**Kick-off: wooden crawling bug kit for schools**

Technology teachers want a motorised project that a pupil builds in one lesson, takes home and understands by looking at it. We'll offer a mostly wooden crawling bug robot, sold as a self-assembly kit. Planned volume is 20,000 kits a year.

**What it does**
- It walks forward on a table on feet, not wheels, at 40 mm/s or more on fresh cells. It needn't steer or carry anything.
- Its feet lift at least 10 mm, so that a pencil or a cable doesn't stop it.
- It runs on two AA cells (3 V), drawing 0.75 W on average, for 5 hours a set. A child must be able to see how to stop it.

**Limits**
- Mass with cells: 150 g at most.
- The finished bug goes into a classroom tray compartment of 160 x 100 x 140 mm (length, width, height), wherever its step has stopped and whether it is switched on or off.
- Children lean on things: it should take 50 N pressed down anywhere on its back.
- Use is indoors and dry, at age ten and over. Toy standards EN 71-1 and EN 62115 apply.

**Building it**
- Pupils have their hands and a small cross-head screwdriver. There is no soldering and no liquid glue.
- No push-together joint may need more than 80 N.
- Left and right must come out walking together without any adjustment.

**Cost**
All parts, without cells and packing, should cost no more than €3 a kit. Tooling has to pay back within two years.

Processes and suppliers are open. Please come back with a layout, a parts list and a frank account of what still needs testing.

**Design reasoning**

### What the numbers ask for

The hardest moment of a step is lifting the whole bug on a horizontal crank. At the 150 g limit and a 15 mm throw that takes 0.150 × 9.81 × 15 = 22 mN m. The other loads are a child holding the legs, which stalls the motor, and a 50 N hand on the back.

### How it walks

| Option | For | Against |
|---|---|---|
| Six separate four-bar legs | Lifelike | 24 pivots at four a leg; too much for one lesson |
| One leg plate a side on two cranks | Fewest parts | When both cranks line up with their pivots, the undriven one can turn backwards |
| **One leg plate a side on three cranks** | 12 pivots; the third, off the line of the others, carries the linkage past that point | Three holes must agree |

I take the third. Two L-shaped body plates stand like an inverted V. Outside each hangs a leg plate of nearly the same outline. For half a turn the leg plates stand and carry the body; for the other half the body stands and they swing ahead. Both sides move in phase, so the bug always rests on four feet.

The throw is boxed in. At 100 rpm a 10 mm throw gives 20 mm a turn, or 33 mm/s, which is too slow. A 25 mm throw needs 37 mN m, nearly stall. With 15 mm the bug makes 30 mm a turn, 50 mm/s.

### A motor that sets the frame

The €3 aim rules out our own gearbox. The common yellow TT gear motor, 1:48 with a double shaft, gives about 40 mN m stalled on 3 V, against the 22 needed. It drives both sides without a cross shaft.

- Its output shaft is 37 mm long, so the body plates stand 37.5 mm apart.
- It lies along the rear legs. With the apex 56 mm above the floor, its tail clears the table by about 12 mm.
- Its rotor ends 52.7 mm from the apex. The 2 mm rear stub shafts almost meet in the middle, so their pivots sit at 55 mm, leaving 1.3 mm.
- The cross plate ends 52 mm down the front leg. The front pivots at 60 mm leave 0.5 mm between it and the bush flanges.

A steel rod through the gearbox's upper mounting hole and an ear on each rear leg stops the case from turning. It sits 21.8 mm from the output shaft, so stall puts only 40 / 21.8 = 1.8 N on it. Its shoulders also space the rear legs.

### Keeping left and right in step

The cranks press on to 2 mm steel. A round fit would hold about 50 N × 1 mm = 50 mN m when new. If the plastic relaxes to a third, 17 is left, and a stalled leg would slip out of phase. So each drive shaft ends in a D that keys into the crank. At 40 mN m on one crank the loaded half of the flat sees 40 / (4.2 × 0.855² / 2) = 26 MPa on average, under the yield of PP at roughly 33, though the flat's outer edge may yield a little.

The two shafts arrive pressed into the motor with their flats in one plane. That press is beyond a pupil's hand, and it makes wrong phasing impossible.

### Joints that a thumb can close

A crank bore that was tight all along would need far more than 80 N. It guides the shaft with 0.05 mm of play and is 0.1 mm tight over the last 1.1 mm only. With PP at 1,300 MPa the land presses with 0.05 × 1,300 / 1.8 = 36 MPa, so it takes 36 × 6.9 mm² × 0.2 = 50 N. The same moulding serves all six places. An idler shaft stops on the ledge where the bore becomes a D; its 0.3 mm chamfer leaves 0.8 mm of the land, so it holds with only 50 × 0.8 / 1.1 = 36 N.

The idler shafts turn in moulded bushes. With 0.2 mm of play over 6.9 mm of bearing, a shaft tilts 1.7 degrees; in 2.5 mm of plywood alone it would tilt 4.6. The drive shafts need no bush, since the motor carries them. Leg-plate holes are 0.4 mm over their pins, which takes up the error between three pivots.

The cross plate's tabs are 0.2 mm longer than their slots, and slits let their outer fingers spring. One screw a side bites in an open slot in the plate.

### Materials and processes at 20,000 kits

| Piece | Per kit | Material | Process | What it asks of the shape |
|---|---|---|---|---|
| Body, leg and cross plates | 2, 2, 1 | Plywood, 2.5 mm | Laser | Flat; slits are one beam wide |
| Crank | 6 | PP | Injection moulding | Parted in mid-arm, 1° draft, even walls |
| Bush | 4 | Acetal | Injection moulding | Parted in mid-flange |
| Collar | 12 | LDPE | Injection moulding | Parted at half length |
| Crank pin, motor rod | 6, 1 | C10C, nickel-plated | Cold heading | Round steps |
| Drive shaft | 2 | C45, nickel-plated | Cold heading, trimmed flat, knurl | Flat at the end |
| Idler shaft | 4 | C45, nickel-plated; to be strengthened (see below) | Cropped and chamfered in the header | Plain wire |
| Holder and motor pads | 1, 1 | Foam tape | Die cutting | Flat |

Three moulds make 22 pieces a kit. The laser needs no tool for the plates, which suits the payback limit better than blanking dies.

Bought parts are the gear motor, the battery holder, eight 1.7 × 6 and two 2.3 × 7 screws, two wobbly eyes, a small plug and socket, a resettable fuse (not in the model yet), and two AA cells.

### Power and stopping

The two-cell holder sticks to the gearbox's back. Its knife switch is the link between the cells, so a pupil sees the circuit open. A separate slide switch would add a part and hide the action. Two leads run to a keyed plug behind the holder, so the leads can't be swapped and no pupil solders. The black motor lead passes under the motor's strap, which takes a pull off its tab.

### Building and repairing

1. Press pins into all cranks and idler shafts into four.
2. Screw bushes to the body plates, fit the idlers, and push on their collars against a slip of card for end play.
3. Stick the small pad on the gearbox. Join the cross plate to the right side, then add motor, rod and left side, with one frame screw a side.
4. Press on the rod's collars and the drive cranks.
5. Hang the leg plates and add their collars.
6. Stick on the holder and eyes, plug in, and fit the cells.

Cells lift out from above. A leg plate comes off after three collars.

### Against the brief

| Target | Verdict |
|---|---|
| 40 mm/s | To be tested: 50 at 100 rpm, less slip and load |
| Feet lift 10 mm | Met: 15 mm less under 1 mm of play |
| 3 V, 0.75 W, 5 h | To be tested: 0.25 A × 5 h = 1.25 Ah, from cells of about 2 Ah, but torque falls with voltage |
| 150 g | Met by estimate: 118 g |
| 160 × 100 × 140 mm | Met: 136 long at full stride, 81 over the pins, 119 with body raised and blade upright |
| 50 N on the back | Missed in mid-step: 50 × 15 = 750 mN m turns the cranks back or damages the drive. The gear motor needs a slip clutch ahead of its output shaft, so that the body sinks on to its own feet with both cranks in phase; its slip torque, above the 22 mN m of a lift but within the 40 reckoned for a crank's key, has to be worked out, and it adds to the cost. To be tested on the body's feet; missed on upright cranks too, where the idler shafts bend (see below) |
| 80 N joints | To be tested: 50 N nominal, and a crank bore 0.05 mm under size needs 50 × 0.15 / 0.1 = 75. A tight land of 1.5 mm instead of 1.1 would need 75 × 1.5 / 1.1 = 102 there; the shorter one has about a quarter less hold, and a third less on the chamfered idler shafts. As the friction is a guess, that push and the loosest bore's hold are to be tested, and so are the cross plate's tabs |
| In step without adjustment | Met as assembled, by the keyed cranks; the knurls' hold in the motor and the keys' wear in the cranks under repeated stalls are to be tested |
| Hands and screwdriver only | Met, but for cranks at the tight end, which may be too stiff for some pupils |
| Built in one lesson | To be tested |
| A child sees how to stop it | Met: the lifted blade visibly opens the circuit |
| EN 71-1, EN 62115 | Missed on the heat of a stalled motor until the fuse's rating is found; the rest is to be tested; exposed steel ends are chamfered |
| €3, tooling paid back in two years | Not costed: prices for the parts and the three moulds are needed before release; a standard holder, one crank moulding and plain bearings serve it, but the motor's clutch and the fuse add to it |

With the body's feet down, 50 N at the holder's rear edge puts 107 N on the rod. It bends at 53.5 × 10.6 / 2.39 = 237 MPa, and the rear legs see about 25 × 32 / 60 = 13 MPa. The tape's front edge may peel first; its pull there must be worked out, and the holder tied down in front if the foam can't bear it. With the leg plates down and their cranks upright, a rear idler shaft may take 25 × 47 / 37 = 32 N, or 32 × (34 + 16) / 34 = 47 N from a hand on the holder's rear corner. That bends it at 47 × 15.5 / 0.785 = 928 MPa, over the yield of drawn C45, so these shafts must be thicker or of hard spring wire. What the corner load does to the crank hubs, the rod and the rear legs has to be worked out, and this too is to be tested.

Two other weak spots come from keeping it simple. There is no fuse, so a stalled motor takes 0.8 A × 3 V = 2.4 W until the blade is lifted, and its bare can may burn fingers. The holder's red lead must get a resettable fuse that lets a lift pass and trips when the legs are held, whether the motor stalls or the clutch slips first; its rating has to be found by test, and it takes a little of the motor's voltage. The model below still lacks this fuse, the clutch and the stronger idler shafts, and can't be released without them. And the soft collars relax: a 5 N sideways knock at a rear foot pulls with about 5 × 75 / 20 = 19 N on a rod collar, which may then need pushing back. That stays open: the rod's ends need a fastener that doesn't relax, such as a sprung steel clip that still goes on under 80 N.

design.py (build123d, millimetres) builds the pieces and their assembly, and ends with product, the parts list, where each made piece names the folder of its shop programs. Its other words: bodies: what moves as one, the first standing still; joins: how the copies of a body hold; joints: a tree, each at 0 in the pose drawn; stops: copies that meet at the end of a range; loops: pins that close a linkage; couples: gears, screws, belts and cables; cables: drawn only; order: each copy with the way it comes from, and how far; show: about six seconds of the product at work; bends: pressed aside as the other moves; yearly: how many are made in a year; spec: the ratings, loads, sizes and flows of such a product; drives: what moves each axis; balances: it walks, flies, swims or balances; tolerances: datums, sizes and fits that matter, by piece. Part 1 of 2:

FILE: design.py
"""Crawling bug kit: a plywood body that walks on two leg plates, each carried by three parallel cranks."""
import math

from build123d import *


# Plates. On each, X runs from the apex hole down the front leg and Y down the rear leg.
PLY = 2.5
LEG_W = 12
LEAN = 42  # the front leg's slope to the floor
APEX_H = 56  # apex shaft above the soles
CORNER_R = 3
CROTCH_R = 1.5
FRONT_PIVOT = 60
REAR_PIVOT = 55
BODY_GAP = 37.5  # between the body plates
CROSS_AT = 32  # middle of the cross plate, down the front leg
CROSS_L = 40
TAB_W = 8.5
TAB_PITCH = 22
TAB_GRIP = 0.2  # each slot is so much shorter than its tab
SLOT = (TAB_W - TAB_GRIP, PLY + 0.1)
SLIT_W = 0.15  # one pass of the beam; a tab's two slits close by TAB_GRIP, and its outer fingers spring against the slot's ends
SLIT_PITCH = 4
SLIT_REACH = 2.5
SCREW_SLOT_W = 1.5
SCREW_SLOT_L = 5
ROD_EAR_R = 3.5  # the ear on the rear leg, behind the rod's collar
ROD_EAR_TAPER = 10
ROD_HOLE_D = 2.1

# Pivots
SHAFT_D = 2
SHANK_D = 2.9  # crank pins and rod between their 2 mm ends; the steps are the stops for collars and plates
RUN_D = 2.2  # in a moulded bush, 0.2 of play
APEX_RUN_D = 2.3  # the drive shafts in the body plates
PIN_RUN_D = SHANK_D + 0.4  # the play also takes up the error between three pivots
PRESS = 0.1  # by which a moulded bore is under its steel
PRESS_D = SHAFT_D - PRESS
PRESS_BAND = 0.05  # each way on those bores, so that the widest still grips the thinnest steel
GRIP_L = 1.1  # a crank's bores are tight over this length only, so that a thumb's 50 N seats them, or 75 N at the tight end
GUIDE_PLAY = 0.05  # in the rest of those bores
IDLER_CLEAR_D = 3  # the idler shafts touch only their bushes
FRAME_CLEAR_D = 2.5
END_PLAY = 0.25  # at each thrust face; shoulders set it, but for the idlers' collars, which are pushed on against a slip of card
LEAD_IN = 0.3
DRAFT = 1
IDLER_L = 26
KEY_D = 1.8  # the drive shaft's D-shaped tip
KEY_L = 4.5
KEY_FLAT = 0.3  # from the axis to the flat in the crank
KEY_PLAY = 0.02  # off the tip's flat
KNURL_L = 6  # straight knurl in the gear motor; its 2.1 mm crests are drawn plain
ROD_L = 51
ROD_EDGE_R = 0.2  # leads its shoulders through the gearbox
PIN_L = 13
PIN_HEAD_D = 4
PIN_HEAD_H = 0.7
PIN_HEAD_R = 0.2
COLLAR_D = 5
COLLAR_L = 3.5

# Crank
THROW = 15
EYE_FROM = 11  # centre of the oblong eye's inner end
CORE_DEPTH = 2.8  # a blind hole there, from the outer face, keeps the wall even
CRANK_AFT = 20
CRANK_L = 11
HUB_D = 5
HUB_DEPTH = 5  # to the ledge that a shaft stops on
BOSS_D = 6
ARM_T = 4
EYE_RISE = 1  # the eye stands proud, so that the leg plate sweeps clear of arm and hub
NECK_W = 3.5
NECK_R = 1.5
EYE_W = 5.5
THRUST_W = 5  # the raised face that the leg plate runs on
EDGE_R = 0.4

# Bush
FLANGE_L = 15
FLANGE_W = 6.5
FLANGE_T = 3
FLANGE_R = 3
BUSH_D = 5
BUSH_L = 7.5
BUSH_SCREW_PITCH = 10
BUSH_PILOT_D = 1.3
BUSH_CLEAR_D = 2  # lets a bush be lined up before it is tightened

# Tapping screws: thread, length, head diameter, head height
BUSH_SCREW = (1.7, 6, 3.2, 1.4)
FRAME_SCREW = (2.3, 7, 3.6, 1.3)
FRAME_POINT_L = 0.5  # blunt, so that the thread bites along nearly the whole slot
FRAME_WASHER_D = 4.8
FRAME_WASHER_T = 0.4
CASE_SCREW = (2, 13, 3.6, 1.4)

# Foam tape: width, length, thickness
HOLDER_PAD = (17, 30, 2)
MOTOR_PAD = (18, 3, 1)  # a cushion on the gearbox; it leans on the cross plate and keeps the shafts' play from rattling
PAD_R = 0.5

# TT gear motor, to its standard sizes. Z is the output shaft, Y runs to the tail, -X is its back.
CASE_H = 22.5
CASE_W = 18.8
CASE_NOSE = 11.25
CASE_TAIL = 25.5
CASE_R = 4.5
CASE_EDGE_R = 0.8
CASE_WALL = 1.3
LUG = 5
LUG_T = 2.7
LUG_R = 0.8
LUG_HOLE_D = 2.8
MOUNT_D = 3  # the TT motor's mounting holes
MOUNT_PITCH = 17.5
MOUNT_AT = 20
BOSS_WALL = 0.9
PIP = (4, 1.8)
OUTPUT_D = 5.4
OUTPUT_FLATS = 3.7
OUTPUT_L = 37
OUTPUT_FLAT_L = 8
OUTPUT_FLATS_AT = 45
OUTPUT_BORE_L = 8
CRADLE_L = 11  # the cradle
CRADLE_W = 17.2
HOOK_AT = 30
HOOK = (6, 2, 1.4)
STRAP_W = 9.5
STRAP_T = 0.8
STRAP_R = 2
CASE_SCREWS = [(side * 5.8, 22.7) for side in (1, -1)]
CASE_SCREW_SEAT = 6.5
CASE_DOWELS = [(side * x, y) for x, y in ((8.1, -8), (9.4, 7)) for side in (1, -1)]
DOWEL = (1.5, 2)
UNIT_PLAY = 0.1

# Gear train: teeth of pinion and wheel at each mesh, 48:1 in all
MESH_1, MESH_2, MESH_3, MESH_4 = (8, 24), (9, 36), (16, 28), (14, 32)
MODULE = 0.5
BACKLASH = 0.08
SMALL_SHIFT = 0.35  # keeps the 9-tooth pinion free of undercut
GEAR_CENTRES = 11.25
GEAR_PIN_L = 17.6
CROWN_Z = (-4.9, -3.7, 2.6)  # underside, top of the disc, top of the pinion
SECOND_Z = (-1.2, 0.6, 4.6)
THIRD_Z = (2.7, 4.3, 8)
OUTPUT_Z = (4.7, 7.6, 8)
CROWN_R = (5.8, 7)
CROWN_TOOTH = (1, 0.25)  # thickness at root and tip

# 130-size motor, along Y from its front face
CAN_D = 20
CAN_FLATS = 15
CAN_L = 20.5
CAN_WALL = 0.5
LANCE = (0.8, 4)  # a slit in each round side, pressed in behind the magnet
CAN_TAB = (2, 1.5)  # two tabs fold into notches of the end cap
CAP_L = 4.5
CAP_WALL = 1.2
NOSE_D = 6
NOSE_L = 1.6
ROTOR_Y = (-9.3, 27.2)
CORE_D = 12.6
CORE_Y = (5.5, 13.5)
POLES = (0, 120, 240)
POLE_W = 1.8
SHOE_T = 1
ROTOR_AT = 30
COIL_R = (2, 4.6)
COIL_T = 1.5
COIL_WIRE = 0.3
SLEEVE_D = 3.2
AIR_GAP = 0.4
MAGNET_Y = (3.5, 15.5)
COMMUTATOR_D = 4
COMMUTATOR_Y = (18, 23.5)
BAR_SPAN = 105
RISER = (3.4, 1.4, 0.4)  # reach, width, thickness
PINION_L = 4
BRUSH_AT = 22
BRUSH_W = 2
BRUSH_T = 0.3
BRUSH_KNEE = 4.5
BRUSH_TOUCH_L = 3
SOLDER_TAB_X = 5.6
SOLDER_TAB_OUT = 10.5

# Holder for two AA cells. X is across, Y runs back from the face with the eyes, Z is up from its underside.
HOLDER_L = 57
HOLDER_W = 32
HOLDER_H = 13.5
HOLDER_R = 1.5
HOLDER_WALL = 1.3
HOLDER_AHEAD = 17  # its face, ahead of the apex shaft
SIDE_H = 6
EAR_H = 11.5
EARS = [(7.5, 19.5), (37, 49)]  # from, to
EAR_R = 3
EAR_GRIP = 0.35
POST_L = 5
CELL_D = 14.3  # IEC LR6
CELL_L = 50.3
CELL_CAP = (5.1, 1.2)
CELL_X = 7.5
CELL_Z = 8.5
BAY_D = 14.6
STRIP_T = 0.3
BLADE_T = 0.4
BLADE_W = 6
BLADE_L = 30  # between the centres of its ends
DIMPLE_AT = 25
JAW_LIP = (0.6, 1.5)  # flare and height of the lips that lead the blade in
JAW_PINCH = 0.15  # the rear leaf stands so far into the blade's way, and presses on it with 3 N
TONGUE = 2
BLADE_OPEN = 125  # against the right corner post
RIVET_D = 2
RIVET_HEAD_D = 4.5
RIVET_HEAD_H = 0.4
SPRING_L = 2.6  # 8 when free; it presses with 5 N
SPRING_WIRE = 0.4
TAG = (2, 6)  # width and reach of a terminal's tail
LEAD_Z = 3.5  # where the two flying leads leave the rear wall

# Leads. Those of the holder and of the motor meet in an in-line JST PH pair behind the holder
LEAD_D = 1.1
SOCKET = (5.9, 9.5, 4.5)
SOCKET_WALL = 0.5
POLE_PITCH = 2
CONTACT_W = 0.5
CONTACT_L = 3.4
CONTACT_GRIP = 0.06  # the plug's contacts are so much narrower than the pins
PLUG_L = 6.9
PLUG_NOSE = 5.5
PLUG_AT = (-24, 47, -6)  # the pair hangs in its four leads
GRIP_AT = 40.5  # where the black lead passes under the strap, which takes a pull off its tab
HOLDER_ROUTES = {  # places and headings
    "red": [((-16, 45, -3), (0, 0.2, 1)), ((-16, 46, 1), (0, 0, 1)), ((-20, 46, 5), (-1, 0, 0))],
    "black": [((-19.5, 46, 7), (-0.8, 0.7, -0.3))],
}
MOTOR_ROUTES = {
    "red": [((-20, 47.5, -14.5), (1, 0.5, -0.2)), ((-13, 49.5, -13), (1, 0, 0.5))],
    "black": [((-19.5, 48.5, -16.5), (1, -0.5, -0.3)), ((-13, 42.5, -11.5), (1, -0.6, 1))],
}

# Wobbly eyes
EYE_D = 18
EYE_PITCH = 18.5
EYE_Z = 7.5
EYE_BACK_T = 0.7
EYE_RIM = 0.8
DOME_H = 4
FILM_T = 0.25
PUPIL_D = 10.5
PUPIL_T = 0.4
PUPIL_DROP = 2.5

# Places that follow from the sizes
SIN, COS = math.sin(math.radians(LEAN)), math.cos(math.radians(LEAN))
APEX, FRONT, REAR = (0, 0), (FRONT_PIVOT, 0), (0, REAR_PIVOT)
TABS = [-TAB_PITCH / 2, TAB_PITCH / 2]
BODY_IN = BODY_GAP / 2
BODY_OUT = BODY_IN + PLY
CRANK_IN = BODY_OUT + END_PLAY
CRANK_OUT = CRANK_IN + CRANK_L
LEG_IN = CRANK_OUT + END_PLAY
EYE_T = ARM_T + EYE_RISE
CRANK_PARTING = CRANK_L - EYE_T + ARM_T / 2
CRANK_ANGLE = 270 - LEAN - CRANK_AFT
PIN_COLLAR_AT = LEG_IN + PLY + END_PLAY
IDLER_COLLAR_AT = BODY_IN - BUSH_L - END_PLAY - COLLAR_L
PIN_STEP = (SHANK_D - SHAFT_D) / 2  # a cone of 45 degrees that seats in the collar's lead-in
PIN_SHANK_L = PIN_COLLAR_AT - CRANK_OUT + EYE_T + LEAD_IN - PRESS / 2 - PIN_STEP
LEDGE_AT = CRANK_IN + HUB_DEPTH
DRIVE_AT = OUTPUT_L / 2 - OUTPUT_BORE_L
DRIVE_L = LEDGE_AT - DRIVE_AT  # without its tip
# The rod fills the gearbox's upper mounting hole and passes an ear of each body plate. It holds the motor's case
# both ways about the drive shafts, and ties the rear legs together between its shoulders and its two collars.
ROD_AT = (-MOUNT_PITCH / 2, MOUNT_AT)
JAW_Z = CELL_Z - BLADE_W / 2 - STRIP_T
BLADE_Y = HOLDER_WALL + STRIP_T
BLADE_SLOT = BLADE_T + 2 * STRIP_T + RIVET_HEAD_H
RIVET_GRIP = HOLDER_WALL + STRIP_T
UP = (Align.CENTER, Align.CENTER, Align.MIN)
DOWN = (Align.CENTER, Align.CENTER, Align.MAX)


def across_y(y):
    """A sketch plane square to Y whose normal is +Y; its x is X and its y is -Z."""
    return Plane((0, y, 0), x_dir=(1, 0, 0), z_dir=(0, 1, 0))


def rims(part, diameter):
    """The round edges of that diameter."""
    return part.edges().filter_by(GeomType.CIRCLE).filter_by(lambda e: abs(2 * e.radius - diameter) < 1e-3)


# ---- Plywood


def plate_outline():
    """Two legs at a right angle, their soles cut along one floor line."""
    w = LEG_W / 2
    front_sole = [((APEX_H - y * COS) / SIN, y) for y in (-w, w)]
    rear_sole = [(x, (APEX_H - x * SIN) / COS) for x in (w, -w)]
    with BuildSketch() as outline:
        Polygon((-w, -w), *front_sole, (w, w), *rear_sole, align=None)
        corners = outline.vertices().sort_by_distance((w, w, 0))
        fillet(corners[1:], CORNER_R)
        fillet(outline.vertices().sort_by_distance((w, w, 0))[0], CROTCH_R)
    return outline.sketch


def bush_screw_spots():
    steps = (-BUSH_SCREW_PITCH / 2, BUSH_SCREW_PITCH / 2)
    return [(FRONT_PIVOT + s, 0) for s in steps] + [(0, REAR_PIVOT + s) for s in steps]


def rod_ear():
    """A tapered tongue that stands on the rear leg's back."""
    taper = math.radians(ROD_EAR_TAPER)
    tip = ROD_AT[0] - ROD_EAR_R / math.sin(taper)
    half = -tip * math.tan(taper)
    with BuildSketch() as ear:
        Polygon((0, MOUNT_AT - half), (0, MOUNT_AT + half), (tip, MOUNT_AT), align=None)
        fillet(ear.vertices().sort_by(Axis.X)[0], ROD_EAR_R)
    return ear.sketch


def make_body_plate():
    with BuildPart() as plate:
        with BuildSketch() as outline:
            add(plate_outline())
            add(rod_ear())
            fillet(outline.vertices().sort_by_distance((-LEG_W / 2, MOUNT_AT, 0))[:2], CROTCH_R)
            Circle(APEX_RUN_D / 2, mode=Mode.SUBTRACT)
            with Locations(ROD_AT):
                Circle(ROD_HOLE_D / 2, mode=Mode.SUBTRACT)
            with Locations(FRONT, REAR):
                Circle(IDLER_CLEAR_D / 2, mode=Mode.SUBTRACT)
            with Locations((CROSS_AT, 0)):
                Circle(FRAME_CLEAR_D / 2, mode=Mode.SUBTRACT)
            with Locations(*bush_screw_spots()):
                Circle(BUSH_CLEAR_D / 2, mode=Mode.SUBTRACT)
            with Locations(*[(CROSS_AT + tab, 0) for tab in TABS]):
                Rectangle(*SLOT, mode=Mode.SUBTRACT)
        extrude(amount=PLY)
    return plate.part


def make_leg_plate():
    with BuildPart() as plate:
        with BuildSketch():
            add(plate_outline())
            with Locations(APEX, FRONT, REAR):
                Circle(PIN_RUN_D / 2, mode=Mode.SUBTRACT)
        extrude(amount=PLY)
    return plate.part


def cross_outline():
    """X runs down the front legs, Y across the body."""
    with BuildSketch() as outline:
        Rectangle(CROSS_L, BODY_GAP)
        with Locations(*[(tab, 0) for tab in TABS]):
            Rectangle(TAB_W, 2 * BODY_OUT)
        chamfer(outline.vertices().filter_by(lambda v: abs(v.Y) > BODY_IN + LEAD_IN), LEAD_IN)
        with GridLocations(0, BODY_GAP, 1, 2):
            Rectangle(SCREW_SLOT_W, 2 * SCREW_SLOT_L, mode=Mode.SUBTRACT)
    return outline.sketch


def slit_paths():
    """Two L-shaped slits in each tab: its mouth, its corner and its end."""
    paths = []
    for side in (1, -1):
        for tab in TABS:
            for hand in (1, -1):
                x, root = tab + hand * SLIT_PITCH / 2, side * (BODY_IN - SLIT_REACH)
                paths.append([(x, side * BODY_OUT), (x, root), (x + hand * SLIT_REACH, root)])
    return paths


def make_cross_plate():
    with BuildPart() as plate:
        with BuildSketch():
            add(cross_outline())
            for path in slit_paths():
                for (x0, y0), (x1, y1) in zip(path, path[1:]):
                    with Locations(((x0 + x1) / 2, (y0 + y1) / 2)):
                        Rectangle(abs(x1 - x0) + SLIT_W, abs(y1 - y0) + SLIT_W, mode=Mode.SUBTRACT)
        extrude(amount=PLY)
    return plate.part


# ---- Mouldings


def grip_bore(diameter, depth):
    """A bore for steel of that diameter, from its mouth on z = 0: lead-in, guide, and the tight land at its far end."""
    guide, land = (diameter + GUIDE_PLAY) / 2, (diameter - PRESS) / 2
    with BuildPart() as bore:
        with BuildSketch(Plane.XZ):
            Polygon((0, 0), (guide + LEAD_IN, 0), (guide, LEAD_IN), (guide, depth - GRIP_L - LEAD_IN), (land, depth - GRIP_L), (land, depth), (0, depth), align=None)
        revolve(axis=Axis.Z)
    return bore.part


def key_section(diameter, flat):
    """A D whose flat faces +X."""
    with BuildSketch() as section:
        Circle(diameter / 2)
        with Locations((flat, 0)):
            Rectangle(diameter, diameter, align=(Align.MIN, Align.CENTER), mode=Mode.SUBTRACT)
    return section.sketch


def make_crank():
    """The hub stands on z = 0; the arm lies along X at its outer end and is drafted both ways from its middle.
    The hub's bore ends in a D: an idler shaft stops on its ledge, and a drive shaft's tip keys into it."""
    eye = ((THROW + EYE_FROM) / 2, 0)
    with BuildPart() as crank:
        with BuildSketch(Plane.XY.offset(CRANK_PARTING)) as arm:
            Circle(BOSS_D / 2)
            Rectangle(EYE_FROM, NECK_W, align=(Align.MIN, Align.CENTER))
            with Locations(eye):
                SlotCenterToCenter(THROW - EYE_FROM, EYE_W)
            fillet(arm.vertices().filter_by(lambda v: abs(abs(v.Y) - NECK_W / 2) < 1e-3), NECK_R)
        extrude(amount=ARM_T / 2, both=True, taper=DRAFT)
        fillet(crank.edges().group_by(Axis.Z)[0] + crank.edges().group_by(Axis.Z)[-1], EDGE_R)
        with BuildSketch(Plane.XY.offset(CRANK_PARTING)):
            with Locations(eye):
                SlotCenterToCenter(THROW - EYE_FROM, THRUST_W)
        extrude(amount=CRANK_L - CRANK_PARTING, taper=DRAFT)
        fillet(crank.edges().group_by(Axis.Z)[-1], EDGE_R)
        with BuildSketch(Plane.XY.offset(CRANK_L - EYE_T)):
            Circle(HUB_D / 2)
        extrude(amount=EYE_T - CRANK_L, taper=DRAFT)
        fillet(crank.edges().group_by(Axis.Z)[0], EDGE_R)
        add(grip_bore(SHAFT_D, HUB_DEPTH), mode=Mode.SUBTRACT)
        with BuildSketch(Plane.XY.offset(HUB_DEPTH)):
            add(key_section(PRESS_D, KEY_FLAT))
        extrude(amount=CRANK_L - HUB_DEPTH, mode=Mode.SUBTRACT)
        with Locations((THROW, 0, CRANK_L - EYE_T)):
            add(grip_bore(SHANK_D, EYE_T), mode=Mode.SUBTRACT)
        with Locations((EYE_FROM, 0, CRANK_L)):
            Hole(PRESS_D / 2, CORE_DEPTH)
    return crank.part


def make_bush():
    """The flange lies on z = 0, against the plywood."""
    with BuildPart() as bush:
        with BuildSketch(Plane.XY.offset(FLANGE_T / 2)):
            RectangleRounded(FLANGE_L, FLANGE_W, FLANGE_R)
        extrude(amount=FLANGE_T / 2, both=True, taper=DRAFT)
        with BuildSketch(Plane.XY.offset(FLANGE_T)):
            Circle(BUSH_D / 2)
        extrude(amount=BUSH_L - FLANGE_T, taper=DRAFT)
        fillet(bush.edges().group_by(Axis.Z)[-1] + rims(bush, BUSH_D), EDGE_R)
        with Locations((0, 0, BUSH_L)):
            Hole(RUN_D / 2)
            with GridLocations(BUSH_SCREW_PITCH, 0, 2, 1):
                Hole(BUSH_PILOT_D / 2)
        chamfer(rims(bush, RUN_D), LEAD_IN)
    return bush.part


def make_collar():
    with BuildPart() as collar:
        with BuildSketch(Plane.XY.offset(COLLAR_L / 2)):
            Circle(COLLAR_D / 2)
        extrude(amount=COLLAR_L / 2, both=True, taper=DRAFT)
        fillet(collar.faces().filter_by(Plane.XY).edges(), EDGE_R)
        with Locations((0, 0, COLLAR_L)):
            Hole(PRESS_D / 2)
        chamfer(rims(collar, PRESS_D), LEAD_IN)
    return collar.part


# ---- Steel, as drawn and plated


def shaft(length):
    with BuildPart() as rod:
        Cylinder(SHAFT_D / 2, length, align=UP)
        chamfer(rims(rod, SHAFT_D), LEAD_IN)
    return rod.part


def make_idler_shaft():
    """Plain wire, alike at both ends."""
    return shaft(IDLER_L)


def make_drive_shaft():
    """The knurled end stands on z = 0. The works press both shafts to the floors of the gear motor's bores, in a jig
    that holds their two flats in one plane; so the drive cranks go on in phase, and in no other way."""
    with BuildPart() as stub:
        Cylinder(SHAFT_D / 2, DRIVE_L, align=UP)
        chamfer(stub.edges().sort_by(Axis.Z)[0], LEAD_IN)
        with BuildSketch(Plane.XY.offset(DRIVE_L)):
            add(key_section(KEY_D, KEY_FLAT - KEY_PLAY))
        extrude(amount=KEY_L)
        chamfer(stub.edges().group_by(Axis.Z)[-1], LEAD_IN)
    return stub.part


def make_motor_rod():
    """Its middle is the origin; its shoulders stand between the body plates."""
    with BuildPart() as rod:
        Cylinder(SHAFT_D / 2, ROD_L)
        chamfer(rims(rod, SHAFT_D), LEAD_IN)
        Cylinder(SHANK_D / 2, BODY_GAP)
        fillet(rims(rod, SHANK_D), ROD_EDGE_R)
    return rod.part


def make_crank_pin():
    """The head bears on z = 0; the shank sits in the crank and runs in the leg plate. Its step leads the plate on and stops the collar."""
    with BuildPart() as pin:
        Cylinder(SHAFT_D / 2, PIN_L, align=UP)
        chamfer(pin.edges().sort_by(Axis.Z)[-1], LEAD_IN)
        Cylinder(SHANK_D / 2, PIN_SHANK_L, align=UP)
        with Locations((0, 0, PIN_SHANK_L)):
            Cone(SHANK_D / 2, SHAFT_D / 2, PIN_STEP, align=UP)
        Cylinder(PIN_HEAD_D / 2, PIN_HEAD_H, align=DOWN)
        fillet(rims(pin, PIN_HEAD_D), PIN_HEAD_R)
    return pin.part


def tapping_screw(d, length, head_d, head_h, washer=None, point_l=None):
    """A cross-recessed pan head on z = 0, the shank pointing to -z."""
    point_l = point_l or 0.8 * d
    with BuildPart() as screw:
        Cylinder(head_d / 2, head_h, align=UP)
        fillet(screw.edges().sort_by(Axis.Z)[-1], 0.55 * head_h)
        if washer:
            Cylinder(washer[0] / 2, washer[1], align=UP)
        with BuildSketch(Plane.XZ):
            Polygon((0, 0), (0, -length), ((d - point_l) / 2, -length), (d / 2, point_l - length), (d / 2, 0), align=None)
        revolve(axis=Axis.Z)
        for wing in (Plane.XZ, Plane.YZ):
            with BuildSketch(wing):
                Polygon((-0.1 * d, 0.25 * head_h), (0.1 * d, 0.25 * head_h), (0.33 * head_d, head_h), (-0.33 * head_d, head_h), align=None)
            extrude(amount=0.13 * d, both=True, mode=Mode.SUBTRACT)
    return screw.part


def make_bush_screw():
    return tapping_screw(*BUSH_SCREW)


def make_frame_screw():
    return tapping_screw(*FRAME_SCREW, washer=(FRAME_WASHER_D, FRAME_WASHER_T), point_l=FRAME_POINT_L)


# ---- Foam tape


def pad(width, length, thickness):
    with BuildPart() as tape:
        with BuildSketch():
            RectangleRounded(width, length, PAD_R)
        extrude(amount=thickness)
    return tape.part


def make_holder_pad():
    return pad(*HOLDER_PAD)


def make_motor_pad():
    return pad(*MOTOR_PAD)


# ---- The bought gear motor: case


def can_section(diameter, flats):
    with BuildSketch() as section:
        Circle(diameter / 2)
        Rectangle(diameter, flats, mode=Mode.INTERSECT)
    return section.sketch


def case_outline(inset):
    with BuildSketch() as outline:
        with Locations((0, inset - CASE_NOSE)):
            Rectangle(CASE_H - 2 * inset, CASE_NOSE + CASE_TAIL - 2 * inset, align=(Align.CENTER, Align.MIN))
        fillet(outline.vertices().group_by(Axis.Y)[0], CASE_R - inset)
    return outline.sketch


def case_half(side):
    """What both shells share; side is 1 for the one above z = 0."""
    deep, floor = side * CASE_W / 2, side * (CASE_W / 2 - CASE_WALL)
    mounts = [(x * MOUNT_PITCH / 2, MOUNT_AT) for x in (1, -1)]
    with BuildPart() as half:
        extrude(case_outline(0), amount=deep, dir=(0, 0, 1))
        fillet(half.edges().group_by(Axis.Z)[-1 if side > 0 else 0].filter_by(lambda e: e.center().Y < CASE_TAIL - 1), CASE_EDGE_R)
        with BuildSketch():
            add(case_outline(CASE_WALL))
            with Locations(*mounts):
                Circle(MOUNT_D / 2 + BOSS_WALL, mode=Mode.SUBTRACT)
            with Locations(*CASE_SCREWS):
                Circle(CASE_SCREW[2] / 2 + BOSS_WALL, mode=Mode.SUBTRACT)
            with Locations(*CASE_DOWELS):
                Circle(DOWEL[0], mode=Mode.SUBTRACT)
        extrude(amount=floor, dir=(0, 0, 1), mode=Mode.SUBTRACT)
        with BuildSketch() as lug:  # on the nose
            with Locations((0, -CASE_NOSE - LUG / 2)):
                Rectangle(LUG, LUG)
                fillet(lug.vertices().group_by(Axis.Y)[0], LUG_R)
                Circle(LUG_HOLE_D / 2, mode=Mode.SUBTRACT)
        extrude(amount=side * LUG_T / 2)
        with BuildSketch(across_y(CASE_TAIL)):  # the motor's cradle
            add(can_section(CASE_H - UNIT_PLAY, CRADLE_W))
            add(can_section(CAN_D + UNIT_PLAY, CAN_FLATS + UNIT_PLAY), mode=Mode.SUBTRACT)
            with Locations((0, side * CASE_W / 2)):
                Rectangle(CASE_H, CASE_W, mode=Mode.SUBTRACT)
        extrude(amount=CRADLE_L)
        with Locations((0, HOOK_AT, side * (CRADLE_W + HOOK[2]) / 2)):
            Box(*HOOK)
        with BuildSketch(across_y(CASE_TAIL)):
            Circle((NOSE_D + UNIT_PLAY) / 2)
        extrude(amount=-CASE_WALL, mode=Mode.SUBTRACT)
        Cylinder((OUTPUT_D + UNIT_PLAY) / 2, CASE_W, mode=Mode.SUBTRACT)
        with Locations(*mounts):
            Cylinder(MOUNT_D / 2, CASE_W, mode=Mode.SUBTRACT)
    return half.part


def make_right_shell():
    """It has the dowels, the bosses that the gears stand on, and the screws' threads."""
    floor = CASE_WALL - CASE_W / 2
    with BuildPart() as shell:
        add(case_half(-1))
        with BuildSketch(Plane.XY.offset(floor)):
            Circle(OUTPUT_D / 2 + BOSS_WALL)
            Circle((OUTPUT_D + UNIT_PLAY) / 2, mode=Mode.SUBTRACT)
        extrude(amount=SECOND_Z[0] - UNIT_PLAY - floor)
        with Locations((0, GEAR_CENTRES, floor)):
            Cylinder(SHAFT_D / 2 + BOSS_WALL, CROWN_Z[0] - UNIT_PLAY - floor, align=UP)
        with Locations((0, GEAR_CENTRES, -CASE_W / 2)):  # locating pip
            Cylinder(PIP[0] / 2, PIP[1], align=DOWN)
        with Locations((0, GEAR_CENTRES)):
            Cylinder(SHAFT_D / 2, GEAR_PIN_L, mode=Mode.SUBTRACT)
        with Locations(*CASE_DOWELS):
            Cylinder(DOWEL[0] / 2, DOWEL[1], align=UP)
        with Locations(*CASE_SCREWS):
            Cylinder(CASE_SCREW[0] / 2, -floor, align=DOWN, mode=Mode.SUBTRACT)
    return shell.part


def make_left_shell():
    with BuildPart() as shell:
        add(case_half(1))
        with Locations((0, GEAR_CENTRES)):
            Cylinder(SHAFT_D / 2, GEAR_PIN_L, mode=Mode.SUBTRACT)
        with Locations(*CASE_DOWELS):
            Cylinder(DOWEL[0] / 2, DOWEL[1] + LEAD_IN, align=UP, mode=Mode.SUBTRACT)
        with Locations(*[(x, y, CASE_W / 2) for x, y in CASE_SCREWS]):
            CounterBoreHole((CASE_SCREW[0] + 2 * UNIT_PLAY) / 2, CASE_SCREW[2] / 2 + UNIT_PLAY, CASE_W / 2 - CASE_SCREW_SEAT)
    return shell.part


def make_case_screw():
    return tapping_screw(*CASE_SCREW)


def make_motor_strap():
    """Hooked on both shells and drawn round the end cap."""
    start, end = HOOK_AT - 2 * HOOK[1], CASE_TAIL + CAN_L + CAP_L
    with BuildPart() as strap:
        with BuildSketch(Plane.YZ) as section:
            with Locations((start, 0)):
                Rectangle(end + STRAP_T - start, CRADLE_W + 2 * STRAP_T, align=(Align.MIN, Align.CENTER))
                fillet(section.vertices().group_by(Axis.X)[-1], STRAP_R + STRAP_T)
            with BuildSketch(mode=Mode.SUBTRACT) as inside:
                with Locations((start, 0)):
                    Rectangle(end - start, CRADLE_W, align=(Align.MIN, Align.CENTER))
                fillet(inside.vertices().group_by(Axis.X)[-1], STRAP_R)
        extrude(amount=STRAP_W / 2, both=True)
        with Locations((0, HOOK_AT)):
            Box(HOOK[0] + UNIT_PLAY, HOOK[1], CASE_H, mode=Mode.SUBTRACT)
        with BuildSketch(across_y(end)):
            Circle(NOSE_D / 2 + UNIT_PLAY)
        extrude(amount=STRAP_T, mode=Mode.SUBTRACT)
    return strap.part


# ---- The bought gear motor: gears


def gear_outline(teeth, module, tooth_at, shift=0):
    """Involute teeth of 20 degrees, one of them centred at that angle."""
    pressure = math.radians(20)
    pitch = module * teeth / 2
    base, root, tip = pitch * math.cos(pressure), pitch + module * (shift - 1.25), pitch + module * (shift + 0.9)
    half = (module * (math.pi / 2 + 2 * shift * math.tan(pressure)) - BACKLASH) / (2 * pitch) + math.tan(pressure) - pressure
    foot = max(base, root)

    def flank(radius, tooth, hand):
        roll = math.acos(min(base / radius, 1))
        angle = math.radians(tooth_at + 360 * tooth / teeth) + hand * (half - math.tan(roll) + roll)
        return radius * math.cos(angle), radius * math.sin(angle)

    with BuildSketch() as outline:
        with BuildLine():
            for k in range(teeth):
                for hand in (-1, 1):
                    ThreePointArc(flank(foot, k, hand), flank((foot + tip) / 2, k, hand), flank(tip, k, hand))
                    if root < foot:
                        Line(flank(root, k, hand), flank(foot, k, hand))
                Line(flank(tip, k, -1), flank(tip, k, 1))
                Line(flank(root, k, 1), flank(root, k + 1, -1))
        make_face()
    return outline.sketch


def on_output(mesh, which, shift=0):
    """Teeth about the output shaft; one points at the gear pin."""
    return gear_outline(mesh[which], 2 * GEAR_CENTRES / sum(mesh), 90, shift)


def on_pin(mesh, which, shift=0):
    """Teeth about the gear pin; a gap faces the output shaft."""
    return gear_outline(mesh[which], 2 * GEAR_CENTRES / sum(mesh), 270 + 180 / mesh[which], shift)


def compound_gear(wheel, pinion, levels, bore):
    with BuildPart() as gear:
        for outline, low, high in zip((wheel, pinion), levels, levels[1:]):
            with BuildSketch(Plane.XY.offset(low)):
                add(outline)
                Circle((bore + UNIT_PLAY) / 2, mode=Mode.SUBTRACT)
            extrude(amount=high - low)
    return gear.part


def make_crown_gear():
    pitch_z = -MODULE * MESH_1[0] / 2
    root_z, tip_z = pitch_z - 1.25 * MODULE, pitch_z + 0.7 * MODULE
    with BuildSketch() as disc:
        Circle(CROWN_R[1])
    with BuildPart() as tooth:
        with BuildSketch(Plane.YZ.offset(CROWN_R[0])):
            root, tip = (thickness / 2 for thickness in CROWN_TOOTH)
            Polygon((-root, root_z), (root, root_z), (tip, tip_z), (-tip, tip_z), align=None)
        extrude(amount=CROWN_R[1] - CROWN_R[0] - UNIT_PLAY)
    with BuildPart() as gear:
        add(compound_gear(disc.sketch, on_pin(MESH_2, 0, SMALL_SHIFT), CROWN_Z, SHAFT_D))
        with BuildSketch(Plane.XY.offset(CROWN_Z[1])):
            Circle(CROWN_R[1])
            Circle(CROWN_R[0] - UNIT_PLAY, mode=Mode.SUBTRACT)
        extrude(amount=root_z - CROWN_Z[1])
        with PolarLocations(0, MESH_1[1], start_angle=180 / MESH_1[1]):
            add(tooth.part)
    return gear.part


def make_second_gear():
    return compound_gear(on_output(MESH_2, 1, -SMALL_SHIFT), on_output(MESH_3, 0), SECOND_Z, OUTPUT_D)


def make_third_gear():
    return compound_gear(on_pin(MESH_3, 1), on_pin(MESH_4, 0), THIRD_Z, SHAFT_D)


def make_output_shaft():
    wheel = on_output(MESH_4, 1)
    with BuildPart() as output:
        Cylinder(OUTPUT_D / 2, OUTPUT_L)
        chamfer(rims(output, OUTPUT_D), LEAD_IN)
        with Locations(*[(0, 0, end * (OUTPUT_L - OUTPUT_FLAT_L) / 2) for end in (1, -1)]):
            with PolarLocations((OUTPUT_FLATS + OUTPUT_D) / 2, 2, start_angle=-OUTPUT_FLATS_AT):
                Box(OUTPUT_D, OUTPUT_D, OUTPUT_FLAT_L, mode=Mode.SUBTRACT)
        with BuildSketch(Plane.XY.offset(OUTPUT_Z[0])):
            add(wheel)
        extrude(amount=OUTPUT_Z[1] - OUTPUT_Z[0])
        with Locations((0, 0, OUTPUT_Z[1])):
            Cylinder(OUTPUT_D / 2 + BOSS_WALL, OUTPUT_Z[2] - OUTPUT_Z[1], align=UP)
        with Locations(Plane.XY.offset(OUTPUT_L / 2), Plane.YX.offset(OUTPUT_L / 2)):
            CounterSinkHole(PRESS_D / 2, PRESS_D / 2 + LEAD_IN, OUTPUT_BORE_L, 90)
    return output.part


def make_gear_pin():
    return shaft(GEAR_PIN_L)


def make_motor_pinion():
    teeth = gear_outline(MESH_1[0], MODULE, 90)
    with BuildPart() as pinion:
        with BuildSketch(across_y(ROTOR_Y[0])):
            add(teeth)
        extrude(amount=PINION_L)
        with BuildSketch(across_y(ROTOR_Y[0] + PINION_L)):
            Circle(SLEEVE_D / 2)
        extrude(amount=PINION_L / 2)
        with BuildSketch(across_y(ROTOR_Y[0])):
            Circle(SHAFT_D / 2)
        extrude(amount=2 * PINION_L, mode=Mode.SUBTRACT)
    return pinion.part


# ---- The bought gear motor: motor


def make_motor_can():
    with BuildPart() as can:
        with BuildSketch(across_y(0)):
            add(can_section(CAN_D, CAN_FLATS))
        extrude(amount=CAN_L)
        fillet(can.edges().group_by(Axis.Y)[0], CAN_WALL)
        with BuildSketch(across_y(CAN_WALL)):
            add(can_section(CAN_D - 2 * CAN_WALL, CAN_FLATS - 2 * CAN_WALL))
        extrude(amount=CAN_L, mode=Mode.SUBTRACT)
        with BuildSketch(across_y(0)):  # front bearing
            Circle(NOSE_D / 2)
        extrude(amount=-NOSE_L)
        with BuildSketch(across_y(0)):
            Circle((SHAFT_D + UNIT_PLAY / 2) / 2)
        extrude(amount=NOSE_L, both=True, mode=Mode.SUBTRACT)
        with Locations((0, MAGNET_Y[1] + LANCE[0] / 2)):
            Box(CAN_D, *LANCE, mode=Mode.SUBTRACT)
        with BuildSketch(across_y(CAN_L)):
            with GridLocations(CAN_D - CAN_WALL - UNIT_PLAY, 0, 2, 1):
                Rectangle(CAN_WALL - UNIT_PLAY, CAN_TAB[0])
        extrude(amount=CAN_TAB[1])
    return can.part


def make_magnet():
    with BuildPart() as magnet:
        with BuildSketch(across_y(MAGNET_Y[0])):
            Circle(CAN_D / 2 - CAN_WALL)
            Circle(CORE_D / 2 + AIR_GAP, mode=Mode.SUBTRACT)
            Polygon((0, 0), (CAN_D, -CAN_D), (CAN_D, CAN_D), align=None, mode=Mode.INTERSECT)
        extrude(amount=MAGNET_Y[1] - MAGNET_Y[0])
    return magnet.part


def make_brush():
    """A leaf that lies on the commutator; its outer end is the solder tab."""
    touch = COMMUTATOR_D / 2 + BRUSH_T / 2
    path = [(SOLDER_TAB_X, SOLDER_TAB_OUT), (SOLDER_TAB_X, BRUSH_KNEE), (touch, BRUSH_TOUCH_L / 2), (touch, -BRUSH_TOUCH_L / 2)]
    with BuildPart() as brush:
        with BuildSketch(across_y(BRUSH_AT)):
            Polygon(*[(x - BRUSH_T / 2, y) for x, y in path], *[(x + BRUSH_T / 2, y) for x, y in path[::-1]], align=None)
        extrude(amount=BRUSH_W / 2, both=True)
        with BuildSketch(Plane.YZ):
            with Locations((BRUSH_AT, BRUSH_W / 2 - SOLDER_TAB_OUT)):
                Circle(BRUSH_W / 4)
        extrude(amount=CAN_D, mode=Mode.SUBTRACT)
    return brush.part


def make_end_cap():
    with BuildPart() as cap:
        with BuildSketch(across_y(CAN_L)):
            add(can_section(CAN_D, CAN_FLATS))
        extrude(amount=CAP_L)
        fillet(cap.edges().group_by(Axis.Y)[-1], CAP_WALL)
        with BuildSketch(across_y(CAN_L)):  # spigot in the can
            add(can_section(CAN_D - 2 * CAN_WALL, CAN_FLATS - 2 * CAN_WALL))
        extrude(amount=-CAP_WALL)
        with BuildSketch(across_y(CAN_L - CAP_WALL)):
            add(can_section(CAN_D - 2 * CAP_WALL, CAN_FLATS - 2 * CAP_WALL))
        extrude(amount=CAP_L, mode=Mode.SUBTRACT)
        with BuildSketch(across_y(CAN_L)):  # notches for the can's tabs
            with GridLocations(CAN_D, 0, 2, 1):
                Rectangle(2 * CAN_WALL, CAN_TAB[0] + UNIT_PLAY)
        extrude(amount=CAN_TAB[1], mode=Mode.SUBTRACT)
        with BuildSketch(across_y(CAN_L + CAP_L)):  # rear bearing
            Circle(NOSE_D / 2)
        extrude(amount=NOSE_L)
        with BuildSketch(across_y(CAN_L)):
            Circle((SHAFT_D + UNIT_PLAY / 2) / 2)
        extrude(amount=CAN_L, mode=Mode.SUBTRACT)
        with Locations(*[(side * SOLDER_TAB_X, BRUSH_AT, -BRUSH_KNEE) for side in (1, -1)]):
            Box(BRUSH_T, BRUSH_W, CAN_FLATS, align=DOWN, mode=Mode.SUBTRACT)
    return cap.part


def make_armature():
    """The shaft with its three-pole core and the front thrust sleeve."""
    with BuildPart() as armature:
        with BuildSketch(across_y(CORE_Y[0])):
            Circle(CORE_D / 2)
            Circle(CORE_D / 2 - SHOE_T, mode=Mode.SUBTRACT)
            with PolarLocations(CORE_D / 2, len(POLES), start_angle=POLES[1] / 2):
                Rectangle(CORE_D / 2, POLE_W, mode=Mode.SUBTRACT)
            with PolarLocations(CORE_D / 4, len(POLES)):
                Rectangle(CORE_D / 2 - SHOE_T, POLE_W)
            Circle(POLE_W)
        extrude(amount=CORE_Y[1] - CORE_Y[0])
        with BuildSketch(across_y(ROTOR_Y[0])):
            Circle(SHAFT_D / 2)
        extrude(amount=ROTOR_Y[1] - ROTOR_Y[0])
        with BuildSketch(across_y(CORE_Y[0])):
            Circle(SLEEVE_D / 2)
        extrude(amount=CAN_WALL + UNIT_PLAY - CORE_Y[0])
    return armature.part


def make_coil():
    """Wound on one pole; its two ends run to the risers of the bars on either side."""
    stack, middle = CORE_Y[1] - CORE_Y[0], sum(COIL_R) / 2
    with BuildPart() as coil:
        with BuildSketch(Plane.YZ.offset(COIL_R[0])):
            with Locations((sum(CORE_Y) / 2, 0)):
                RectangleRounded(stack + 2 * COIL_T, POLE_W + 2 * COIL_T, COIL_T)
                Rectangle(stack, POLE_W, mode=Mode.SUBTRACT)
        extrude(amount=COIL_R[1] - COIL_R[0])
        for hand in (1, -1):
            with BuildSketch(across_y(CORE_Y[1] + COIL_T / 2)):
                with Locations((middle, hand * POLE_W / 2)):
                    Circle(COIL_WIRE / 2)
            with BuildSketch(across_y(COMMUTATOR_Y[0])):
                with Locations(Rot(0, 0, hand * POLES[1] / 2) * Pos(RISER[0] - COIL_WIRE, -hand * COIL_WIRE)):
                    Circle(COIL_WIRE / 2)
            loft()
    return coil.part


def make_commutator_sleeve():
    """It insulates the bars from the shaft, and its end takes the rotor's thrust."""
    with BuildPart() as sleeve:
        with BuildSketch(across_y(CORE_Y[1])):
            Circle(SLEEVE_D / 2)
            Circle(SHAFT_D / 2, mode=Mode.SUBTRACT)
        extrude(amount=CAN_L + CAP_L - CAP_WALL - UNIT_PLAY - CORE_Y[1])
    return sleeve.part


def make_commutator_bar():
    with BuildPart() as bar:
        with BuildSketch(Plane.XY.rotated((0, BAR_SPAN / 2, 0))):
            with Locations((SLEEVE_D / 2, COMMUTATOR_Y[0])):
                Rectangle((COMMUTATOR_D - SLEEVE_D) / 2, COMMUTATOR_Y[1] - COMMUTATOR_Y[0], align=Align.MIN)
        revolve(axis=Axis((0, 0, 0), (0, -1, 0)), revolution_arc=BAR_SPAN)
        with BuildSketch(across_y(COMMUTATOR_Y[0])):
            Rectangle(RISER[0], RISER[1], align=(Align.MIN, Align.CENTER))
            Circle((COMMUTATOR_D + SLEEVE_D) / 4, mode=Mode.SUBTRACT)
        extrude(amount=RISER[2])
    return bar.part


# ---- The bought battery holder


def jaw_tongue():
    """It passes the holder's front wall and is folded up into a recess."""
    with BuildPart() as tongue:
        with Locations((0, 0, JAW_Z)):
            Box(TONGUE, HOLDER_WALL, STRIP_T, align=(Align.CENTER, Align.MIN, Align.MIN))
            Box(TONGUE, STRIP_T, TONGUE, align=(Align.CENTER, Align.MIN, Align.MIN))
    return tongue.part


def make_holder_tray():
    inner_l = HOLDER_L - 2 * HOLDER_WALL
    with BuildPart() as tray:
        with Locations((0, HOLDER_L / 2)):
            Box(HOLDER_W, HOLDER_L, HOLDER_H, align=UP)
        fillet(tray.edges().filter_by(lambda e: e.center().Y > 0), HOLDER_R)
        with BuildSketch(across_y(HOLDER_WALL)):  # two bays, open above, with a lip that grips each cell
            with Locations((CELL_X, -CELL_Z), (-CELL_X, -CELL_Z)):
                Circle(BAY_D / 2)
            with Locations((0, -SIDE_H)):
                Rectangle(2 * (CELL_X + CELL_D / 2 - EAR_GRIP), HOLDER_H, align=(Align.CENTER, Align.MAX))
        extrude(amount=inner_l, mode=Mode.SUBTRACT)
        for side in (1, -1):  # the sides are cut down round the ears; the blade leaves by the left one
            start = HOLDER_WALL if side > 0 else POST_L
            with BuildSketch(Plane.YZ) as notch:
                with Locations((start, SIDE_H)):
                    Rectangle(HOLDER_L - POST_L - start, HOLDER_H, align=(Align.MIN, Align.MIN))
                for y0, y1 in EARS:
                    with Locations((y0, 0)):
                        RectangleRounded(y1 - y0, EAR_H, EAR_R, align=(Align.MIN, Align.MIN), mode=Mode.SUBTRACT)
            extrude(amount=side * HOLDER_W, mode=Mode.SUBTRACT)
        with Locations((0, HOLDER_WALL, CELL_Z - BLADE_W / 2)):  # the blade's slot
            Box(HOLDER_W - 2 * HOLDER_WALL, BLADE_SLOT, HOLDER_H, align=(Align.CENTER, Align.MIN, Align.MIN), mode=Mode.SUBTRACT)
            Box(HOLDER_W, BLADE_SLOT, HOLDER_H, align=(Align.MIN, Align.MIN, Align.MIN), mode=Mode.SUBTRACT)
        with BuildSketch(across_y(HOLDER_WALL)):  # the blade's pivot boss
            with Locations((-CELL_X, -CELL_Z)):
                Circle(RIVET_HEAD_D / 2)
        extrude(amount=STRIP_T)
        with Locations((CELL_X, HOLDER_WALL)):  # the jaw's seat
            Box(BLADE_W, BLADE_T + 2 * STRIP_T, JAW_Z, align=(Align.CENTER, Align.MIN, Align.MIN))
        with Locations((CELL_X, HOLDER_WALL, CELL_Z + BLADE_W / 2)):  # room for its front lip
            Box(BLADE_W, JAW_LIP[0], HOLDER_H, align=(Align.CENTER, Align.MAX, Align.MIN), mode=Mode.SUBTRACT)
        with Locations((CELL_X, 0)):
            add(jaw_tongue(), mode=Mode.SUBTRACT)
        with Locations(Plane((-CELL_X, 0, CELL_Z), z_dir=(0, -1, 0))):
            CounterBoreHole(RIVET_D / 2, RIVET_HEAD_D / 2, RIVET_HEAD_H, BLADE_Y)
        with BuildSketch(across_y(HOLDER_L)):  # for the rear rivets and the leads
            for z, diameter in ((CELL_Z, RIVET_D), (LEAD_Z, LEAD_D + UNIT_PLAY)):
                with Locations((CELL_X, -z), (-CELL_X, -z)):
                    Circle(diameter / 2)
        extrude(amount=-HOLDER_WALL, mode=Mode.SUBTRACT)
    return tray.part


def make_switch_blade():
    """Its pivot is the origin; a pressed dimple gives the finger a hold."""
    with BuildPart() as blade:
        with BuildSketch(across_y(0)):
            with Locations((BLADE_L / 2, 0)):
                SlotCenterToCenter(BLADE_L, BLADE_W)
            Circle((RIVET_D + UNIT_PLAY / 2) / 2, mode=Mode.SUBTRACT)
        extrude(amount=BLADE_T)
        with BuildSketch(across_y(BLADE_T)):
            with Locations((DIMPLE_AT, 0)):
                Circle(BLADE_W / 2 - BLADE_T)
        extrude(amount=BLADE_T, taper=45)
        with BuildSketch(across_y(0)):
            with Locations((DIMPLE_AT, 0)):
                Circle(BLADE_W / 2 - 2 * BLADE_T)
        extrude(amount=BLADE_T, taper=45, mode=Mode.SUBTRACT)
    return blade.part


def make_switch_jaw():
    """A sprung U with flared lips. The left cell's cap bears just above its root, so the cell's thrust can't shut it."""
    root, throat = JAW_Z + STRIP_T, CELL_Z + BLADE_W / 2
    flare, top = JAW_LIP[0], throat + JAW_LIP[1]
    back = BLADE_Y + BLADE_T
    front_leaf = [(BLADE_Y, root), (BLADE_Y, throat), (BLADE_Y - flare, top)]
    rear_leaf = [(back, root), (back - JAW_PINCH, throat), (back - JAW_PINCH + flare, top)]
    with BuildPart() as jaw:
        with BuildSketch(Plane.YZ):
            Polygon((HOLDER_WALL, JAW_Z), (back + STRIP_T, JAW_Z), *[(y + STRIP_T, z) for y, z in rear_leaf], *rear_leaf[::-1],
                    *front_leaf, *[(y - STRIP_T, z) for y, z in front_leaf[:0:-1]], align=None)
        extrude(amount=BLADE_W / 2, both=True)
        add(jaw_tongue())
    return jaw.part


def make_contact_rivet():
    """As set, with its grip from y = 0."""
    with BuildPart() as rivet:
        with BuildSketch(across_y(0)):
            Circle(RIVET_D / 2)
        extrude(amount=RIVET_GRIP)
        with BuildSketch(across_y(-RIVET_HEAD_H), across_y(RIVET_GRIP)):
            Circle(RIVET_HEAD_D / 2)
        extrude(amount=RIVET_HEAD_H)
        with BuildSketch(across_y(0)):
            Circle(RIVET_D / 4)
        extrude(amount=2 * RIVET_GRIP, both=True, mode=Mode.SUBTRACT)
    return rivet.part


def make_cell_spring():
    """Conical, along z from its seat on a rivet's head."""
    turns, rise = 3, SPRING_L - SPRING_WIRE
    with BuildPart() as spring:
        with BuildLine() as coil:
            Helix(rise / turns, rise, RIVET_HEAD_D / 2 - SPRING_WIRE, center=(0, 0, SPRING_WIRE / 2), cone_angle=25)
        with BuildSketch(Plane(coil.line @ 0, z_dir=coil.line % 0)):
            Circle(SPRING_WIRE / 2)
        sweep(is_frenet=True)
    return spring.part


def make_terminal():
    """A flying lead is soldered to its tail."""
    with BuildPart() as terminal:
        with BuildSketch(across_y(0)):
            Circle(BLADE_W / 2)
            Rectangle(*TAG, align=(Align.CENTER, Align.MIN))
            Circle(RIVET_D / 2, mode=Mode.SUBTRACT)
        extrude(amount=-STRIP_T)
    return terminal.part


# ---- The bought plug and socket


def plug_section(play):
    """The plug's nose with its key."""
    with BuildSketch() as section:
        Rectangle(SOCKET[0] - 2 * SOCKET_WALL - play, SOCKET[2] - 2 * SOCKET_WALL - play)
        Rectangle(POLE_PITCH - play, SOCKET[2] / 2, align=(Align.CENTER, Align.MAX))
    return section.sketch


def make_socket():
    """The floor of its mouth is y = 0. Its two crimped pins are drawn as one with the housing"""
    with BuildPart() as socket:
        with BuildSketch(across_y(PLUG_NOSE)):
            Rectangle(SOCKET[0], SOCKET[2])
        extrude(amount=-SOCKET[1])
        with BuildSketch(across_y(0)):
            add(plug_section(0))
        extrude(amount=PLUG_NOSE, mode=Mode.SUBTRACT)
        with BuildSketch(across_y(0)):
            with GridLocations(POLE_PITCH, 0, 2, 1):
                Rectangle(CONTACT_W, CONTACT_W)
        extrude(amount=CONTACT_L)
    return socket.part


def make_plug():
    with BuildPart() as plug:
        with BuildSketch(across_y(0)):
            add(plug_section(UNIT_PLAY / 2))
        extrude(amount=PLUG_NOSE)
        chamfer(plug.edges().group_by(Axis.Y)[0], LEAD_IN)
        with BuildSketch(across_y(PLUG_NOSE)):
            Rectangle(SOCKET[0], SOCKET[2])
        extrude(amount=PLUG_L - PLUG_NOSE)
        with BuildSketch(across_y(0)):
            with GridLocations(POLE_PITCH, 0, 2, 1):
                Rectangle(CONTACT_W - CONTACT_GRIP, CONTACT_W - CONTACT_GRIP)
        extrude(amount=PLUG_NOSE, mode=Mode.SUBTRACT)
    return plug.part


# ---- The bought cells


def make_cell():
    cap_d, cap_h = CELL_CAP
    with BuildPart() as cell:
        Cylinder(CELL_D / 2, CELL_L - cap_h, align=UP)
        chamfer(rims(cell, CELL_D), EDGE_R)
        Cylinder(cap_d / 2, CELL_L, align=UP)
    return cell.part


# ---- The bought eyes


def make_eye_back():
    with BuildPart() as back:
        Cylinder(EYE_D / 2, EYE_BACK_T, align=UP)
    return back.part

def make_eye_dome():
    bubble = EYE_D / 2 - EYE_RIM
    with BuildPart() as dome:
        with BuildSketch(Plane.XZ):
            Ellipse(bubble, DOME_H)
            Rectangle(EYE_D, 2 * FILM_T)
            Ellipse(bubble - FILM_T, DOME_H - FILM_T, mode=Mode.SUBTRACT)
            Rectangle(EYE_D, EYE_D, align=(Align.MIN, Align.MIN), mode=Mode.INTERSECT)
        revolve(axis=Axis.Z)
    return dome.part


def make_pupil():
    with BuildPart() as pupil:
        Cylinder(PUPIL_D / 2, PUPIL_T, align=UP)
    return pupil.part


# ---- Places. BODY has the plates' X and Y, and its Z runs across the robot to the left.

BODY = Plane((0, 0, APEX_H), x_dir=(0, -COS, -SIN), z_dir=(1, 0, 0)).location
MOTOR = BODY * Pos(0, CASE_TAIL)
ROTOR = MOTOR * Rot(0, ROTOR_AT, 0)
BACK = BODY * Plane((-CASE_H / 2, 0, 0), x_dir=(0, 0, 1), z_dir=(-1, 0, 0)).location
HOLDER = BACK * Pos(0, -HOLDER_AHEAD, HOLDER_PAD[2])
EYES = [HOLDER * Pos(side * EYE_PITCH / 2, 0, EYE_Z) * Rot(90, 0, 0) for side in (1, -1)]
PLUG = BODY * Plane(PLUG_AT, x_dir=(0, 1, 0), z_dir=(1, 0, 0)).location
SWING = Rot(0, 0, CRANK_ANGLE) * Pos(THROW, 0) * Rot(0, 0, -CRANK_ANGLE)
SIDES = {"left": 1, "right": -1}
CRANKS = [(side, pivot) for pivot in (APEX, FRONT, REAR) for side in (1, -1)]
IDLERS = CRANKS[2:]


def outward(side, spot, at, turn=0):
    """A place on the body at that distance from the middle, with its z pointing outward."""
    return BODY * Pos(*spot, side * at) * Rot(0, 0, turn) * Rot(0 if side > 0 else 180, 0, 0)


def on_crank(side, pivot, at):
    """The same, on a crank's pin."""
    return outward(side, pivot, at, CRANK_ANGLE) * Pos(THROW, 0)


def point(place, *local):
    return [round(v, 3) for v in (place * Pos(*local)).position]


def way(place, *local):
    return [round(b - a, 5) for a, b in zip(place.position, (place * Pos(*local)).position)]


if __name__ == "__main__":
    body_plate, leg_plate, crank, bush, collar = make_body_plate(), make_leg_plate(), make_crank(), make_bush(), make_collar()
    crank_pin, idler_shaft, drive_shaft = make_crank_pin(), make_idler_shaft(), make_drive_shaft()
    bush_screw, frame_screw, case_screw = make_bush_screw(), make_frame_screw(), make_case_screw()
    magnet, coil, bar, brush = make_magnet(), make_coil(), make_commutator_bar(), make_brush()
    rivet, spring, terminal, cell = make_contact_rivet(), make_cell_spring(), make_terminal(), make_cell()
    eye_back, eye_dome, pupil = make_eye_back(), make_eye_dome(), make_pupil()
    rear_seat = HOLDER_L - RIVET_GRIP - RIVET_HEAD_H
    assembly = Compound(children=[
        *[BODY * Pos(0, 0, z) * body_plate for z in (BODY_IN, -BODY_OUT)],  # Body plate
        BODY * Pos(CROSS_AT, PLY / 2) * Rot(90, 0, 0) * make_cross_plate(),  # Cross plate-1
        *[outward(side, (CROSS_AT, 0), BODY_OUT) * frame_screw for side in (1, -1)],  # Frame screw
        *[outward(-side, pivot, -BODY_IN, 90 * (pivot == REAR)) * bush for side, pivot in IDLERS],  # Bush
        *[outward(side, spot, BODY_OUT) * bush_screw for side in (1, -1) for spot in bush_screw_spots()],  # Bush screw
        *[outward(side, pivot, CRANK_IN, CRANK_ANGLE) * crank for side, pivot in CRANKS],  # Crank
        *[on_crank(side, pivot, CRANK_OUT - EYE_T) * crank_pin for side, pivot in CRANKS],  # Crank pin
        *[outward(side, APEX, DRIVE_AT, CRANK_ANGLE) * drive_shaft for side in (1, -1)],  # Drive shaft
        *[outward(side, pivot, LEDGE_AT - IDLER_L) * idler_shaft for side, pivot in IDLERS],  # Idler shaft
        *[BODY * SWING * Pos(0, 0, z) * leg_plate for z in (LEG_IN, -LEG_IN - PLY)],  # Leg plate
        *[on_crank(side, pivot, PIN_COLLAR_AT) * collar for side, pivot in CRANKS],  # Collar
        *[outward(side, pivot, IDLER_COLLAR_AT) * collar for side, pivot in IDLERS],  # Collar
        *[outward(side, ROD_AT, BODY_OUT) * collar for side in (1, -1)],  # Collar
        BODY * Pos(*ROD_AT) * make_motor_rod(),  # Motor rod-1
        BODY * Pos(CROSS_AT - CROSS_L / 2, 0) * Rot(0, -90, 0) * make_motor_pad(),  # Motor pad-1
        BODY * make_left_shell(),  # Left shell-1
        BODY * make_right_shell(),  # Right shell-1
        *[BODY * Pos(x, y, CASE_SCREW_SEAT) * case_screw for x, y in CASE_SCREWS],  # Case screw
        BODY * make_motor_strap(),  # Motor strap-1
        BODY * make_output_shaft(),  # Output shaft-1
        BODY * Pos(0, GEAR_CENTRES) * make_third_gear(),  # Third gear-1
        BODY * make_second_gear(),  # Second gear-1
        BODY * Pos(0, GEAR_CENTRES) * make_crown_gear(),  # Crown gear-1
        BODY * Pos(0, GEAR_CENTRES, -GEAR_PIN_L / 2) * make_gear_pin(),  # Gear pin-1
        MOTOR * make_motor_pinion(),  # Motor pinion-1
        MOTOR * make_motor_can(),  # Motor can-1
        *[MOTOR * Rot(0, turn, 0) * magnet for turn in (0, 180)],  # Magnet
        MOTOR * make_end_cap(),  # End cap-1
        *[MOTOR * Pos(0, BRUSH_AT) * Rot(0, 0, turn) * Pos(0, -BRUSH_AT) * brush for turn in (0, 180)],  # Brush
        ROTOR * make_armature(),  # Armature-1
        *[ROTOR * Rot(0, pole, 0) * coil for pole in POLES],  # Coil
        ROTOR * make_commutator_sleeve(),  # Commutator sleeve-1
        *[ROTOR * Rot(0, pole + POLES[1] / 2, 0) * bar for pole in POLES],  # Commutator bar
        BACK * Pos(0, CASE_TAIL - CASE_WALL - HOLDER_PAD[1] / 2) * make_holder_pad(),  # Holder pad-1
        HOLDER * make_holder_tray(),  # Holder tray-1
        HOLDER * Pos(-CELL_X, BLADE_Y, CELL_Z) * make_switch_blade(),  # Switch blade-1
        HOLDER * Pos(CELL_X, 0) * make_switch_jaw(),  # Switch jaw-1
        HOLDER * Pos(-CELL_X, RIVET_HEAD_H, CELL_Z) * rivet,  # Contact rivet-1
        *[HOLDER * Pos(side * CELL_X, HOLDER_L - RIVET_GRIP, CELL_Z) * rivet for side in (1, -1)],  # Contact rivet
        *[HOLDER * Pos(side * CELL_X, HOLDER_L - HOLDER_WALL, CELL_Z) * terminal for side in (1, -1)],  # Terminal
        HOLDER * Pos(CELL_X, rear_seat, CELL_Z) * Rot(90, 0, 0) * spring,  # Cell spring-1
        HOLDER * Pos(-CELL_X, RIVET_GRIP + 2 * RIVET_HEAD_H, CELL_Z) * Rot(-90, 0, 0) * spring,  # Cell spring-2
        PLUG * make_socket(),  # Socket-1
        PLUG * make_plug(),  # Plug-1
        HOLDER * Pos(CELL_X, BLADE_Y + BLADE_T + STRIP_T + CELL_L, CELL_Z) * Rot(90, 0, 0) * cell,  # Cell-1
        HOLDER * Pos(-CELL_X, rear_seat - CELL_L, CELL_Z) * Rot(-90, 0, 0) * cell,  # Cell-2
        *[eye * eye_back for eye in EYES],  # Eye back
        *[eye * Pos(0, 0, EYE_BACK_T) * eye_dome for eye in EYES],  # Eye dome
        *[eye * Pos(0, -PUPIL_DROP, EYE_BACK_T) * pupil for eye in EYES],  # Pupil
    ])


def copies(name, *numbers):
    return [f"{name}-{n}" for n in numbers]


def part_of(unit, material, finish, grams, **more):
    return {"bought": unit, "material": material, "finish": finish, "grams": grams, **more}


def hinge(name, on, at, axis=(1, 0, 0), **more):
    return {"name": name, "type": "hinge", "on": on, "moves": name, "at": at, "axis": list(axis), **more}
